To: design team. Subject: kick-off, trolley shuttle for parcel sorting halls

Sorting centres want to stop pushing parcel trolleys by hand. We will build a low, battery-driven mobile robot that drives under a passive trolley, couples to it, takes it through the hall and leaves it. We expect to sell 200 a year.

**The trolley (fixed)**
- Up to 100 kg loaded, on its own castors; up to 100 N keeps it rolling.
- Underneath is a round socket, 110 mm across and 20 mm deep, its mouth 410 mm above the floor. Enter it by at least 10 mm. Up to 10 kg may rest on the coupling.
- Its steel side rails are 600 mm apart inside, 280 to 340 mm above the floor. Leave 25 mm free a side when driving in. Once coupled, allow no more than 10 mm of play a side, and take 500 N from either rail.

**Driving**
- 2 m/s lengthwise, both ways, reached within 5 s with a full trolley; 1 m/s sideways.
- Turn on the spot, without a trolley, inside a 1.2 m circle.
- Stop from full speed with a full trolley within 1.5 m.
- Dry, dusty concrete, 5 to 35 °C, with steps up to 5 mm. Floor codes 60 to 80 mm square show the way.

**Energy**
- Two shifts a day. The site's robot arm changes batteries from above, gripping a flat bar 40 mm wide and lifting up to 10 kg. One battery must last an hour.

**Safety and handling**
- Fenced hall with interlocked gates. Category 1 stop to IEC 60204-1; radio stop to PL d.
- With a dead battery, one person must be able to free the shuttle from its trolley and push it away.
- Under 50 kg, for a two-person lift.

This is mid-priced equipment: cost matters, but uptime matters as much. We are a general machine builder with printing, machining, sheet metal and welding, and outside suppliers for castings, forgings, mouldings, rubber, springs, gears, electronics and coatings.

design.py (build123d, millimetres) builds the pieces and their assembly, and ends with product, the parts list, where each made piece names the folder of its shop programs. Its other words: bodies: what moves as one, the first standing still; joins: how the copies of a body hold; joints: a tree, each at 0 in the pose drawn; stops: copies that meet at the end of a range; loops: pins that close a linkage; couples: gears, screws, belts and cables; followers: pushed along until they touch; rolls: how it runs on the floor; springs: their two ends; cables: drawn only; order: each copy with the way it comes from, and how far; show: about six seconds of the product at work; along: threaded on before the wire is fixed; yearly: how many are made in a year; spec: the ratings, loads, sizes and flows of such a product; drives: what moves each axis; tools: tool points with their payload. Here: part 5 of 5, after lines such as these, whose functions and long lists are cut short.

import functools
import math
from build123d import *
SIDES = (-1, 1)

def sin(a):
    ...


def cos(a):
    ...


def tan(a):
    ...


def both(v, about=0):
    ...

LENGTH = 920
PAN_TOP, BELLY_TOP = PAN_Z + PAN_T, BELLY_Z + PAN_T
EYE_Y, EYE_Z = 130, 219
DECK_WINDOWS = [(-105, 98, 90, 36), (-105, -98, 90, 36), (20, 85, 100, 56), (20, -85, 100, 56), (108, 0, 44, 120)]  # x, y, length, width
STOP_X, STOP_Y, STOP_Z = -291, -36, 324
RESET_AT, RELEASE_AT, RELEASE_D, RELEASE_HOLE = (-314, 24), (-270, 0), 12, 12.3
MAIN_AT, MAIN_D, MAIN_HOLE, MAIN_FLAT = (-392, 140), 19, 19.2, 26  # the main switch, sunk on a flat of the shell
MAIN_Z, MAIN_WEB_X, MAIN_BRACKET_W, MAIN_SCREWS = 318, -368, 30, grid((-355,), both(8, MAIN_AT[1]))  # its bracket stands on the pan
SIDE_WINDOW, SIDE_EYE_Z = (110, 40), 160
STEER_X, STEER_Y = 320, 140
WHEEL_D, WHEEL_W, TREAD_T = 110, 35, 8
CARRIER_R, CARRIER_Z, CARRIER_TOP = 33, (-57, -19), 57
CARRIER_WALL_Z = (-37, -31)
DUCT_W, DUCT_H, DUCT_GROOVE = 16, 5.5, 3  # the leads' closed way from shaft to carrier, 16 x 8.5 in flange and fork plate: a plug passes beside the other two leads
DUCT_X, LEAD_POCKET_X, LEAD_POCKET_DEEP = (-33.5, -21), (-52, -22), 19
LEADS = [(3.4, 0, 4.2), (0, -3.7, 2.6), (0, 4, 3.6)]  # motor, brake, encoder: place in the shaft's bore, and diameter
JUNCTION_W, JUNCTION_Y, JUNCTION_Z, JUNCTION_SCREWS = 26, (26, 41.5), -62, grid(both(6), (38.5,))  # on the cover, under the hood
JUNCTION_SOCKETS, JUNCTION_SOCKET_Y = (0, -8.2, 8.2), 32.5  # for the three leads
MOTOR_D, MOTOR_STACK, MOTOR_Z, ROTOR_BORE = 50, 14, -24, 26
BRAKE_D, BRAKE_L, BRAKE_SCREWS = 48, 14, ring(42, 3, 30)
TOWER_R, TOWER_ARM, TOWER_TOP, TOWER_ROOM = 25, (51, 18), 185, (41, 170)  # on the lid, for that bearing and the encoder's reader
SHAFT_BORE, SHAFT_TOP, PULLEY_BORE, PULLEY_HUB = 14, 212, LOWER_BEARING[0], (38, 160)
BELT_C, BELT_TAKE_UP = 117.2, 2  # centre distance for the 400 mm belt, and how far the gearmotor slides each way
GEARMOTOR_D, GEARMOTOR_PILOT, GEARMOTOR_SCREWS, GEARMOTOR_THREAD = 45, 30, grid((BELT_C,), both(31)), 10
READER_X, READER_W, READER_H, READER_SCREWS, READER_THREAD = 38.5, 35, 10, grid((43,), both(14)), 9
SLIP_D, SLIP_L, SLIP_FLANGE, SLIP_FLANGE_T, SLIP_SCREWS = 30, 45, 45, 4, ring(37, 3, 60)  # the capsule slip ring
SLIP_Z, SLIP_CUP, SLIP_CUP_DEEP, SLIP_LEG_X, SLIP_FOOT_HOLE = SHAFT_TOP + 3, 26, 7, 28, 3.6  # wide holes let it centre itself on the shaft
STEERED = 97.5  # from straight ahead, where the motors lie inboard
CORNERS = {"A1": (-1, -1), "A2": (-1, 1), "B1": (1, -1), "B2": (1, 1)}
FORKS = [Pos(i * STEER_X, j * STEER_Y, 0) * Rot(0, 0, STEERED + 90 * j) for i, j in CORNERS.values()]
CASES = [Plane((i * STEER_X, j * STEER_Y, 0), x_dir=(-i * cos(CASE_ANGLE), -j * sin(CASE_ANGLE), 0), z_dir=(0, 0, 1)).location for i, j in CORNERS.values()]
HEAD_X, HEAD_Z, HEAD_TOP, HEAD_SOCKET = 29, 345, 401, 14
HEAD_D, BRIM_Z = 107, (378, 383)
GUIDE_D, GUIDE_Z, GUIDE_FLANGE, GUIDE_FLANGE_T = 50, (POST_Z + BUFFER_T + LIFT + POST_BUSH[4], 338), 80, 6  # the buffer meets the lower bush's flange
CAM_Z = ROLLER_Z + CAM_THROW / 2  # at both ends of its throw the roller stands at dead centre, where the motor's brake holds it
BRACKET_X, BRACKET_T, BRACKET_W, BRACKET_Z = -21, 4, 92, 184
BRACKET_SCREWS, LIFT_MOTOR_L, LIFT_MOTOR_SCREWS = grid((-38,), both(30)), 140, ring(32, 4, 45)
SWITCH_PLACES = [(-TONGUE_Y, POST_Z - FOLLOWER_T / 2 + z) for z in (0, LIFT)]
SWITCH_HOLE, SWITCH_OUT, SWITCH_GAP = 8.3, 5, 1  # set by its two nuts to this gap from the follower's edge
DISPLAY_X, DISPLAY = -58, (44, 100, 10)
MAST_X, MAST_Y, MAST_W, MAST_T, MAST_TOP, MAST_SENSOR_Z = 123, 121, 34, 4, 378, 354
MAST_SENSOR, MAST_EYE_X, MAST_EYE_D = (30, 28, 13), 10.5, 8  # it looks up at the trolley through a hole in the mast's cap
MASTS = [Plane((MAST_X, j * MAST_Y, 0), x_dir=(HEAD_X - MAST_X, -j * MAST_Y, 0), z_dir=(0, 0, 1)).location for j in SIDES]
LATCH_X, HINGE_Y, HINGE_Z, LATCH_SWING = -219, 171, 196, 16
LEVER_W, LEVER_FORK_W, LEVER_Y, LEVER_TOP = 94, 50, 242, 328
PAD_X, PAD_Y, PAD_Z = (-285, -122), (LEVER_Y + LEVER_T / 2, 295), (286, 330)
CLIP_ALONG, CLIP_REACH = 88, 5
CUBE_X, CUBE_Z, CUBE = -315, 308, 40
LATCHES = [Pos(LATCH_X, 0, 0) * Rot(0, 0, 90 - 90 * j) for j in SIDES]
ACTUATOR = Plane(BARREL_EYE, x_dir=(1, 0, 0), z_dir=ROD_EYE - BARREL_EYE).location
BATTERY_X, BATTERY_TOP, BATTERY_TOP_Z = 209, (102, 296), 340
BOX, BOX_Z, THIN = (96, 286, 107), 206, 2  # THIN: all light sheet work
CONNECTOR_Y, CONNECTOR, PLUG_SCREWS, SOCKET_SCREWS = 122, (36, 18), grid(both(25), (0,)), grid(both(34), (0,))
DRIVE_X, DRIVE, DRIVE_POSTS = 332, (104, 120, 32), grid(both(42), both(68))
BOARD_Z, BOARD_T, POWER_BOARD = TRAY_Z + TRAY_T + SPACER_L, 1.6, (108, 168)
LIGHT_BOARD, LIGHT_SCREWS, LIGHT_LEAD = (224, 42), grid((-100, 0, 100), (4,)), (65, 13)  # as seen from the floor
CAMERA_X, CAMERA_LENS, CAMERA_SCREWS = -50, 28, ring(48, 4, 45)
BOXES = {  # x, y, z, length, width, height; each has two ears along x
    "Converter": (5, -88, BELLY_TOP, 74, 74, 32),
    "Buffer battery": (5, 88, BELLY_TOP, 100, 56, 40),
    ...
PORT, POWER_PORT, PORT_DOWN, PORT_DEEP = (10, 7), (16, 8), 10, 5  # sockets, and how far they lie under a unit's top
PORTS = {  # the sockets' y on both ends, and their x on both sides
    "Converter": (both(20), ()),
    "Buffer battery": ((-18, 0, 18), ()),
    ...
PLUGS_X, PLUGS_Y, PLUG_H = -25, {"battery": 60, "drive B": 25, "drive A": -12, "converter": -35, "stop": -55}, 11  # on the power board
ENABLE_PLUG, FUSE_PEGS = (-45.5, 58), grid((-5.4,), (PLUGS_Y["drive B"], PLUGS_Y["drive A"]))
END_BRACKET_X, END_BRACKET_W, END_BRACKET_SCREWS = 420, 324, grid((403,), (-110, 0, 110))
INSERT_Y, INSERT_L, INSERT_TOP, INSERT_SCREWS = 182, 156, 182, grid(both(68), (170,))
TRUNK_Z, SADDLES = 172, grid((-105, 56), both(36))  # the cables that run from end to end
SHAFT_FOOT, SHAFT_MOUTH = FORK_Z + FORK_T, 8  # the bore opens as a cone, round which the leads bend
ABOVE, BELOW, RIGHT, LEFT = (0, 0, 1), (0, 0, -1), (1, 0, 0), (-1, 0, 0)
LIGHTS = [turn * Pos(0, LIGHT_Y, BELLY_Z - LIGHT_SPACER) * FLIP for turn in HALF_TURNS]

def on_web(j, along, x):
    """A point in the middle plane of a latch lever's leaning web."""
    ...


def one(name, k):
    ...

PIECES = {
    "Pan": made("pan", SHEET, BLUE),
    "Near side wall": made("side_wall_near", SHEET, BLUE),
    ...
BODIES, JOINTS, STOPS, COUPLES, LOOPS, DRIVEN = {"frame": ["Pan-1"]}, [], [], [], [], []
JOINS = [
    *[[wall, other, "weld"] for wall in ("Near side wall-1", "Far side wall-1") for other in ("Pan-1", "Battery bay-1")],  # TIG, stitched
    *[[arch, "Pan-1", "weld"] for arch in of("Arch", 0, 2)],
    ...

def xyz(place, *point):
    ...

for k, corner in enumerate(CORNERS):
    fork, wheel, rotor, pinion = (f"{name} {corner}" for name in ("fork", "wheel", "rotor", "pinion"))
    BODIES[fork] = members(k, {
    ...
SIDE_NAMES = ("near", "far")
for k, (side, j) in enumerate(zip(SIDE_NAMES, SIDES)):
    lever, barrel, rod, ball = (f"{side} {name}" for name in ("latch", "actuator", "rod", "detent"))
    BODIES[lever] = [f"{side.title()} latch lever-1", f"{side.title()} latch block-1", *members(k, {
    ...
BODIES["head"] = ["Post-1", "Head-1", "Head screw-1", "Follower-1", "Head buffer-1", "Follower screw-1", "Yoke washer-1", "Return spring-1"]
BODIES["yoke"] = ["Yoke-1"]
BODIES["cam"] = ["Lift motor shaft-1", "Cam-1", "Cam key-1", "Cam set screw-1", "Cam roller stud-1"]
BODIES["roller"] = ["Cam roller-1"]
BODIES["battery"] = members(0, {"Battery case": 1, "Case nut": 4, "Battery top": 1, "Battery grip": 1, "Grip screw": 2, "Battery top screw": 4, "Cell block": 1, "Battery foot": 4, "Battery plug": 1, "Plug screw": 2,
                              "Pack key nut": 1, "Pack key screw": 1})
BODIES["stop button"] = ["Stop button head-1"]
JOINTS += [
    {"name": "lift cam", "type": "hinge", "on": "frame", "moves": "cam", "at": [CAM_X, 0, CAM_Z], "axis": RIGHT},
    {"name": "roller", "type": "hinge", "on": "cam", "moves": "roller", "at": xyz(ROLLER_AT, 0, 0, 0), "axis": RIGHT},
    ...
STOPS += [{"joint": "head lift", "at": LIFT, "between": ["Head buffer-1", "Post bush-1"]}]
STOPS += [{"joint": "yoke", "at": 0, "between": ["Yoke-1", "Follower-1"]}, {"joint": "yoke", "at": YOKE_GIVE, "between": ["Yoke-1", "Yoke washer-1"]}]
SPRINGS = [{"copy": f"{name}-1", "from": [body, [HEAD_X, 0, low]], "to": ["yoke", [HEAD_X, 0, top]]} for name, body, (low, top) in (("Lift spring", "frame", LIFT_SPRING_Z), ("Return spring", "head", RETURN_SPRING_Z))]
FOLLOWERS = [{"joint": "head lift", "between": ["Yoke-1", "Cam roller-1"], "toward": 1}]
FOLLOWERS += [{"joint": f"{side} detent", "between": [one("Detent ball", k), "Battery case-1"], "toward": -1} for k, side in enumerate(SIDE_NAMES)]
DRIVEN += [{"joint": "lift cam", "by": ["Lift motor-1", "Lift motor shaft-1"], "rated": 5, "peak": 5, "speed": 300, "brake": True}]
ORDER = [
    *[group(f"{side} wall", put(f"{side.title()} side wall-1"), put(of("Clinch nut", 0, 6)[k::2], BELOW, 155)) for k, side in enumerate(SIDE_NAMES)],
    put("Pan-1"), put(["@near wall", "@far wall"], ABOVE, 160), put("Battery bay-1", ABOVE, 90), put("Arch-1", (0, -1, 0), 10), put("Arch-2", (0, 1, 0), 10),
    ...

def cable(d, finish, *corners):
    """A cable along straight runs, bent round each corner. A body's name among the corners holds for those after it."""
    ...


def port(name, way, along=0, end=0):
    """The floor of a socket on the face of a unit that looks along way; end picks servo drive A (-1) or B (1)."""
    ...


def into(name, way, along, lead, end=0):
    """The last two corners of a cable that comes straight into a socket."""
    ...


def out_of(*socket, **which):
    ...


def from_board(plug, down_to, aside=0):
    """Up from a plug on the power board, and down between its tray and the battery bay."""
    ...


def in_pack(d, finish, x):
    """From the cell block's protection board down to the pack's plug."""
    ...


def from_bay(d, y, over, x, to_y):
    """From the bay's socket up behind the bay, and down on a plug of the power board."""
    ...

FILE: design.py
def to_module(j, along, from_z):
    """Up through a window of the deck, and into a side of the motor module."""
    corner, socket = into("Motor module", (0, j, 0), along, DECK_WINDOWS[0][1] - BOXES["Motor module"][4] / 2 + PORT_DEEP)
    return [(corner.X, corner.Y, from_z), corner, socket]


def wheel_cables(k, corner, i, j):
    """From the drive to the slip ring; from its rotor down the hollow steering shaft and through the closed duct to the junction; from there to motor, brake and encoder."""
    face, axle, on_fork, duct_z, drop_x = (0, j, 0), WHEEL_D / 2, lambda *point: Vector(xyz(FORKS[k], *point)), SHAFT_FOOT + (DUCT_H - DUCT_GROOVE) / 2, DUCT_X[1] - 5
    steering, feedback, *sockets = (i * x for x in PORTS["Servo drive"][1])
    socket_z, tail_z = axle + JUNCTION_SOCKET_Y, axle + JUNCTION_Y[0] + 0.3

    def to_wheel(lead, finish, *tail):
        """Its three stretches; tail has the corners of the last one, in the fork's coordinates."""
        (x, y, d), (socket, out) = LEADS[lead], out_of("Servo drive", face, sockets[lead], LOOP_Y - DRIVE[1] / 2 + PORT_DEEP, i)
        entry, top, side = on_fork(2 * x, 2 * y, SLIP_Z + SLIP_L), LOOP_Z[lead], JUNCTION_SOCKETS[lead]
        turning = [(x, y, SHAFT_TOP + 0.3), (x, y, duct_z), (drop_x, y, duct_z), (drop_x - (duct_z - socket_z) / tan(60), y, socket_z), (JUNCTION_Z - PORT_DEEP, side, socket_z)]
        return [cable(d, finish, socket, out, (out.X, out.Y, top), (entry.X, entry.Y, top), entry), *[cable(d, finish, f"fork {corner}", *[on_fork(*p) for p in run]) for run in (turning, tail)]]

    motor, reader = Vector(xyz(CASES[k], BELT_C, 0, port("Servo drive", face).Z)), Vector(xyz(CASES[k], READER_X, i * j * READER_W / 2, TOWER_TOP + 5))
    return [
        *to_wheel(0, POWER, (JUNCTION_Z, 0, tail_z), (MOTOR_Z - 11.5, 0, tail_z), (MOTOR_Z - 4, 0, axle + 19.5)),
        *to_wheel(1, SIGNAL, (JUNCTION_Z, -9, tail_z), (CARRIER_WALL_Z[0] - BRAKE_L, -9, axle + 19)),
        *to_wheel(2, DATA, (JUNCTION_Z, 9, tail_z), (CARRIER_Z[0] + 3, 4, axle + 11)),
        cable(5.4, POWER, motor + Vector(i * GEARMOTOR_D / 2, 0, 0), *into("Servo drive", face, steering, abs(motor.Y) - DRIVE[1] / 2 + PORT_DEEP, i)),
        cable(4.5, DATA, reader, *into("Servo drive", face, feedback, 19, i)),
        cable(4.4, DATA, (i * END_BRACKET_X, j * EYE_Y, EYE_Z), (i * END_LANE_X, j * EYE_Y, EYE_Z), (i * END_LANE_X, j * 80, motor.Z), *into("Servo drive", (i, 0, 0), 25 * j, END_LANE_X - DRIVE_X - DRIVE[0] / 2 + PORT_DEEP, i)),
    ]


def side_cables(k, side, j):
    """The latch, the docking sensor, the floor light and the trolley sensor of one flank."""
    lane, barrel, light = LATCH_X - LEVER_W / 2 - CLIP_REACH, Vector(xyz(LATCHES[k] * ACTUATOR, 17 * j, 0, 60)), Vector(xyz(LIGHTS[k], *LIGHT_LEAD, 0))
    mast, module_z = Vector(xyz(MASTS[k], (MAST_T + MAST_SENSOR[2]) / 2, 0, MAST_SENSOR_Z - MAST_SENSOR[0] / 2)), port("Motor module", RIGHT).Z
    return [
        cable(5, POWER, f"{side} actuator", barrel, barrel + Vector(20, 0, 0), "frame", (-170, j * 98, 220), *to_module(j, -26, 220)),
        cable(4, DATA, f"{side} latch", (CUBE_X, j * PAD_Y[0], CUBE_Z), (CUBE_X, j * 228, CUBE_Z), (lane - 10, j * 229, CUBE_Z - 10), on_web(j, 103, lane), on_web(j, 34, lane),
              "frame", (lane, j * 180, 204), (lane, j * 135, 204), (-190, j * 125, 204), *to_module(j, -13, 204)),
        cable(3.2, SIGNAL, light, (light.X, light.Y, 190), (-100, light.Y, 190), *to_module(j, 0, 215)),
        cable(4, DATA, (-30, j * (INSERT_Y - THIN - 30), SIDE_EYE_Z), (-30, j * 132, SIDE_EYE_Z), (-85, j * 132, 175), *to_module(j, 13, 200)),
        cable(3.2, DATA, mast, (mast.X, mast.Y, module_z), (60, j * 62, module_z), *into("Motor module", RIGHT, 35 * j, 45)),
    ]


POWER, SIGNAL, DATA, SAFETY = "orange rubber", "black rubber", "grey rubber", "yellow rubber"
RISER_X, OVER_BOARD_Z, LOOP_Y, LOOP_Z, END_LANE_X = 267, 268, 100, (278, 286, 294), 402  # where the harness runs
PLUG_TOP, SWITCH_END_X, LIFT_END_X, RELAY_Z = BOARD_Z + BOARD_T + PLUG_H, BRACKET_X + BRACKET_T + SWITCH_OUT - 30, BRACKET_X - LIFT_MOTOR_L, port("Safety relay", LEFT).Z

# Rails
#   48 V battery: 13S4P pack, 12 Ah, 60 A steady and 80 A peak behind its own 70 A fuse -> blind-mate socket, 75 A -> 2 x 10 mm2 -> XT90 on the power board;
#     it gives 26.6 A with every motor at its rating, and 63.8 A with all at their peak
#   48 V drives: power board, through contactor K1 (80 A DC) and a 30 A fuse each -> XT60 -> 2 x 4 mm2 -> servo drives A and B, 10.8 A and 29.4 A peak each; their choppers take what the motors feed back
#   48 V standby: power board, 7.5 A fuse -> XT30 -> 2 x 1 mm2 -> converter, 5 A; its minus is common to both sides, and returns the pack-voltage signal and the pack's CAN
#   24 V logic: converter, 10 A -> buffer battery (it keeps the computer alive while the pack is swapped) -> computer, 1.5 A, motor module, 7 A, and safety relay with the stop receiver, 0.5 A, 3 A while the brakes open
#   24 V brakes: safety relay, through two contacts in series, 2.8 A for 0.2 s and then 0.3 A -> the brake inputs of both drives; the drives' 48 V doesn't reach them
#   5 V encoders: from each servo drive, 0.5 A
# Each corner, on the servo drive of its end; each lead has a socket of its own. The wheel's three leads pass a slip ring, so none is twisted;
#   the plugs under it, 10 x 7 and 14 long, pass the steering shaft's bore and the duct, and go into the junction under the carrier's hood
#   wheel motor, 4.4 A, 12.5 A peak: an axis of 15 A, 3 x 0.5 mm2 in a braided sleeve; brake, 24 V 0.7 A to open: a brake output, 2 x 0.14 mm2; wheel encoder: that axis's feedback, 6 x 0.08 mm2
#   steering motor, 1 A, 2.2 A peak, with its Hall sensors: an axis of 15 A; steering encoder: that axis's second feedback; range sensor: a CAN socket
# On the motor module
#   lift motor, 3 A, and both latch actuators, 2 A, with their position feedback: a channel each; end switches, latch, side and trolley sensors: inputs; the lift's brake, 0.2 A, floor lights and display: outputs
# On the computer
#   floor camera and both depth cameras; a watchdog pulse to the safety relay; CAN with 24 V to the motor module, and through drives A and B to the pack's protection board
# Stop circuit
#   inputs of the safety relay: stop button and stop receiver (two channels each), the computer's watchdog pulse, reset button, release button, the pack's voltage and K1's mirror contact from the power board
#   the site's gates and stop buttons, a lost radio signal or a missing pulse stop the shuttle as its own button does; the site's reset comes by the same safe radio
#   a stop is of category 1 (IEC 60204-1): at once the relay drops the drives' quick-stop inputs and the motor module's enable; the steering holds, and the motors brake down a ramp of 1.8 m/s2, sideways 0.5 m/s2,
#     with up to 6 N m a wheel, as the trolley's push unloads the trailing pair: from 2 m/s with a 100 kg trolley that takes 1.1 s and 1.1 m
#   2.1 s later, by a safe timer, it opens both torque-off channels of each drive, the brakes' 24 V and the coils of K1 and K2; a welded K1 bars the reset
#   if the pack's voltage fails it opens them at once, and the brakes alone, 3.6 N m a wheel, stop that load in 1.3 m, with up to 85 J in each leading brake
#   after a reset, and anew each time the pack's voltage returns: K2 precharges the drives through R1, K1 closes 0.5 s later, K2 opens, and only then torque and brakes are freed
#   the latches lock themselves and the lift spring holds the head up, so the trolley stays coupled after a stop
#   the head rises only when both trolley sensors see the trolley's marks above them; the upper end switch reads the head itself, and stays off if it has missed its socket
#   while the release button is held, the buffer battery opens the brakes, lowers the head and draws the latches in, with the drives' torque off: the shuttle is then pushed clear
# Main switch
#   one pole switches the buffer battery's output; the other lies in the pack's enable loop, which closes last through the connector's short pins, so the power pins mate dead
#   in the pack, a lead of 4 x 0.25 mm2 takes the enable loop and CAN from the protection board to the plug's four signal contacts
# Each cable is drawn with all its cores and without its plugs
CABLES = [
    *[in_pack(6.3, POWER, x) for x in both(8, BATTERY_X)],
    in_pack(4, SAFETY, BATTERY_X),
    *[from_bay(6.3, y, over, x, PLUGS_Y["battery"]) for y, over, x in zip((CONNECTOR_Y, CONNECTOR_Y + 7.5), (295, 303), both(5.5, PLUGS_X))],
    from_bay(4, CONNECTOR_Y - 8, 285, *ENABLE_PLUG),
    *[cable(4.5, POWER, *from_board("drive B", port("Servo drive", LEFT).Z, u), port("Servo drive", LEFT, 25 + u, 1)) for u in both(2.4)],
    *[cable(4.5, POWER, *from_board("drive A", 164, u), (150, u - 12, 164), (80, u - 30, TRUNK_Z), (-125, u - 30, TRUNK_Z), *into("Servo drive", RIGHT, u - 25, 80, -1)) for u in both(2.4)],
    cable(5.6, POWER, *from_board("converter", 163), (150, -35, 163), *into("Converter", RIGHT, -20, 65)),
    cable(6, SAFETY, *from_board("stop", TRUNK_Z), (200, -45, TRUNK_Z), (80, -43.7, TRUNK_Z), (-150, -43.7, TRUNK_Z), (-188, -66, 200), (-197, -72, 240), *into("Safety relay", (0, -1, 0), 13, 27)),
    cable(6.3, SIGNAL, *out_of("Converter", RIGHT, 20, 43), *into("Buffer battery", RIGHT, -18, 30)),
    cable(4.8, SIGNAL, *out_of("Buffer battery", LEFT, -18, 40), (-130, 60, 198), (-195, -22, 198), *into("Computer", RIGHT, -22, 35)),
    cable(5.6, SIGNAL, *out_of("Buffer battery", LEFT, 18, 49), *to_module(1, 26, 0)[1:]),
    cable(5, SIGNAL, *out_of("Buffer battery", LEFT, 0, 60), (-160, 76, 185), (-197, 72, 225), *into("Safety relay", (0, 1, 0), 13, 27)),
    cable(5, SAFETY, port("Motor module", LEFT), port("Safety relay", RIGHT)),
    cable(5.4, SAFETY, *out_of("Safety relay", (0, 1, 0), -13, 25), (-262, 70, RELAY_Z), *into("Servo drive", RIGHT, 45, 23, -1)),
    cable(5.4, SAFETY, *out_of("Servo drive", RIGHT, -45, 40, end=-1), (-150, -37.6, TRUNK_Z), (80, -37.6, TRUNK_Z), (200, -37.6, 174), *into("Servo drive", LEFT, -45, 30, 1)),
    cable(4.5, SAFETY, (STOP_X, STOP_Y - 19, RELAY_Z), (STOP_X, -75, RELAY_Z), *into("Safety relay", (0, -1, 0), -13, 30)),
    *[cable(2, SAFETY, (x + d / 2 - 0.2, y + u, RELAY_Z), port("Safety relay", LEFT, y + u)) for (x, y), d in ((RESET_AT, 20), (RELEASE_AT, 10)) for u in both(1.2)],
    cable(4.5, SIGNAL, (*MAIN_AT, MAIN_Z - 30), (*MAIN_AT, 270), (MAIN_AT[0], 60, 272), *into("Safety relay", LEFT, 42, 62)),
    cable(5, SAFETY, *out_of("Stop receiver", LEFT, 0, 28), *into("Safety relay", RIGHT, -42, 24.5)),
    cable(4, SAFETY, *out_of("Computer", (0, -1, 0), 0, 25), (-DRIVE_X, -88, RELAY_Z), *into("Safety relay", (0, -1, 0), 0, 43)),
    cable(5, DATA, *out_of("Computer", RIGHT, 0, 23), *into("Servo drive", RIGHT, 0, 23, -1)),
    cable(5, DATA, *out_of("Servo drive", RIGHT, 25, 80, end=-1), (-125, 30, TRUNK_Z), (80, 30, TRUNK_Z), (200, -25, 184), *into("Servo drive", LEFT, -25, 45, 1)),
    cable(4, DATA, (BATTERY_X - 21, CONNECTOR_Y, 190), (170, CONNECTOR_Y, 190), (170, 0, 190), *into("Servo drive", LEFT, 0, 45, 1)),
    cable(5, DATA, *out_of("Computer", (0, 1, 0), 0, 25), (-DRIVE_X, 88, 296), (-170, 88, 296), *into("Motor module", LEFT, 35, 25)),
    cable(4.5, DATA, (CAMERA_X - 22, 0, BELLY_TOP + 22), (-110, 0, BELLY_TOP + 22), (-175, 14, 180), *into("Computer", RIGHT, 22, 35)),
    cable(4.5, DATA, (-END_BRACKET_X, 0, EYE_Z), (10 - END_BRACKET_X, 0, EYE_Z), *into("Computer", LEFT, 0, 15)),
    cable(4.5, DATA, (END_BRACKET_X, 0, EYE_Z), (END_BRACKET_X - 12, 0, EYE_Z), (388, 0, 199), (300, 42, 199), (255, 42, 188), (150, 42, TRUNK_Z), (-150, 42, TRUNK_Z), *into("Computer", RIGHT, 44, 35)),
    cable(5.4, POWER, (LIFT_END_X, 0, CAM_Z), (LIFT_END_X - 19, 0, CAM_Z), (LIFT_END_X - 19, -50, CAM_Z), (-120, -70, CAM_Z), *to_module(-1, 26, CAM_Z)),
    *[cable(3, DATA, (SWITCH_END_X, y, z), (x, y, z), (x, -98, z), (x, -98, 296), *into("Motor module", RIGHT, along, x + 85)) for (y, z), x, along in zip(SWITCH_PLACES, (-70, -65), (-50, -46))],
    cable(4, DATA, (DISPLAY_X, 0, GUIDE_Z[1] + THIN), *into("Motor module", RIGHT, 0, 27)),
    *[lead for k, (corner, (i, j)) in enumerate(CORNERS.items()) for lead in wheel_cables(k, corner, i, j)],
    *[lead for k, (side, j) in enumerate(zip(SIDE_NAMES, SIDES)) for lead in side_cables(k, side, j)],
]

STEERS = [f"steer {corner}" for corner in CORNERS]
SPOT_TURN = math.degrees(math.atan2(STEER_Y, STEER_X))

product = {
    "name": "Warehouse sorting shuttle",
    "yearly": 200,
    "pieces": PIECES,
    "bodies": BODIES,
    "joins": JOINS,
    "joints": JOINTS,
    "couples": COUPLES,
    "loops": LOOPS,
    "stops": STOPS,
    "followers": FOLLOWERS,
    "springs": SPRINGS,
    "drives": DRIVEN,
    "tools": [{"on": "Head-1", "at": [HEAD_X, 0, HEAD_TOP], "payload_kg": 10}],  # the trolley stands on its own castors; the lift spring holds the head up against this much
    "rolls": {"along": [cos(STEERED), sin(STEERED), 0], "wheels": [[f"wheel {corner}", one("Tyre", k)] for k, corner in enumerate(CORNERS)]},
    "cables": CABLES,
    "order": ORDER,
    "show": [
        {"move": {"near latch": LATCH_SWING, "far latch": LATCH_SWING}, "seconds": 0.6},
        {"move": {"roll": 400}, "seconds": 1.4},
        {"move": {"lift cam": 180, "near latch": 0, "far latch": 0}, "seconds": 0.9},
        {"move": {steer: -STEERED - i * j * (90 - SPOT_TURN) for steer, (i, j) in zip(STEERS, CORNERS.values())}, "seconds": 1.1},
        {"move": dict.fromkeys(STEERS, 0), "seconds": 1},
        {"move": {"roll": 0}, "seconds": 1.4},
        {"move": {"lift cam": 360, "battery": 150}, "seconds": 1},
    ],
    "spec": {
        "grams": 45000,
        "volts": 48,
        "size": [LENGTH, 2 * PAD_Y[1], HEAD_TOP],
        "loads": [
            {"on": "Head-1", "newtons": 200, "way": RIGHT, "at": [HEAD_X, 0, BRIM_Z[1]]},
            # Sideways the shuttle is held to 1 m/s and its motors to 115 N; on the brakes alone the trailing wheels unload and skid at about 156 N.
            # A 100 kg trolley brings 110 N of that to the head: with the head up, and the shuttle's own share, that tips it by 54 N m, and its weight rights it by 60.
            {"on": "Head-1", "newtons": 120, "way": [0, 1, 0], "at": [HEAD_X, 0, BRIM_Z[1]]},
            *[{"on": f"{side.title()} latch block-1", "newtons": 500, "way": [0, -j, 0], "at": [LATCH_X, j * PAD_Y[1], CUBE_Z]} for side, j in zip(SIDE_NAMES, SIDES)],
        ],
    },
}
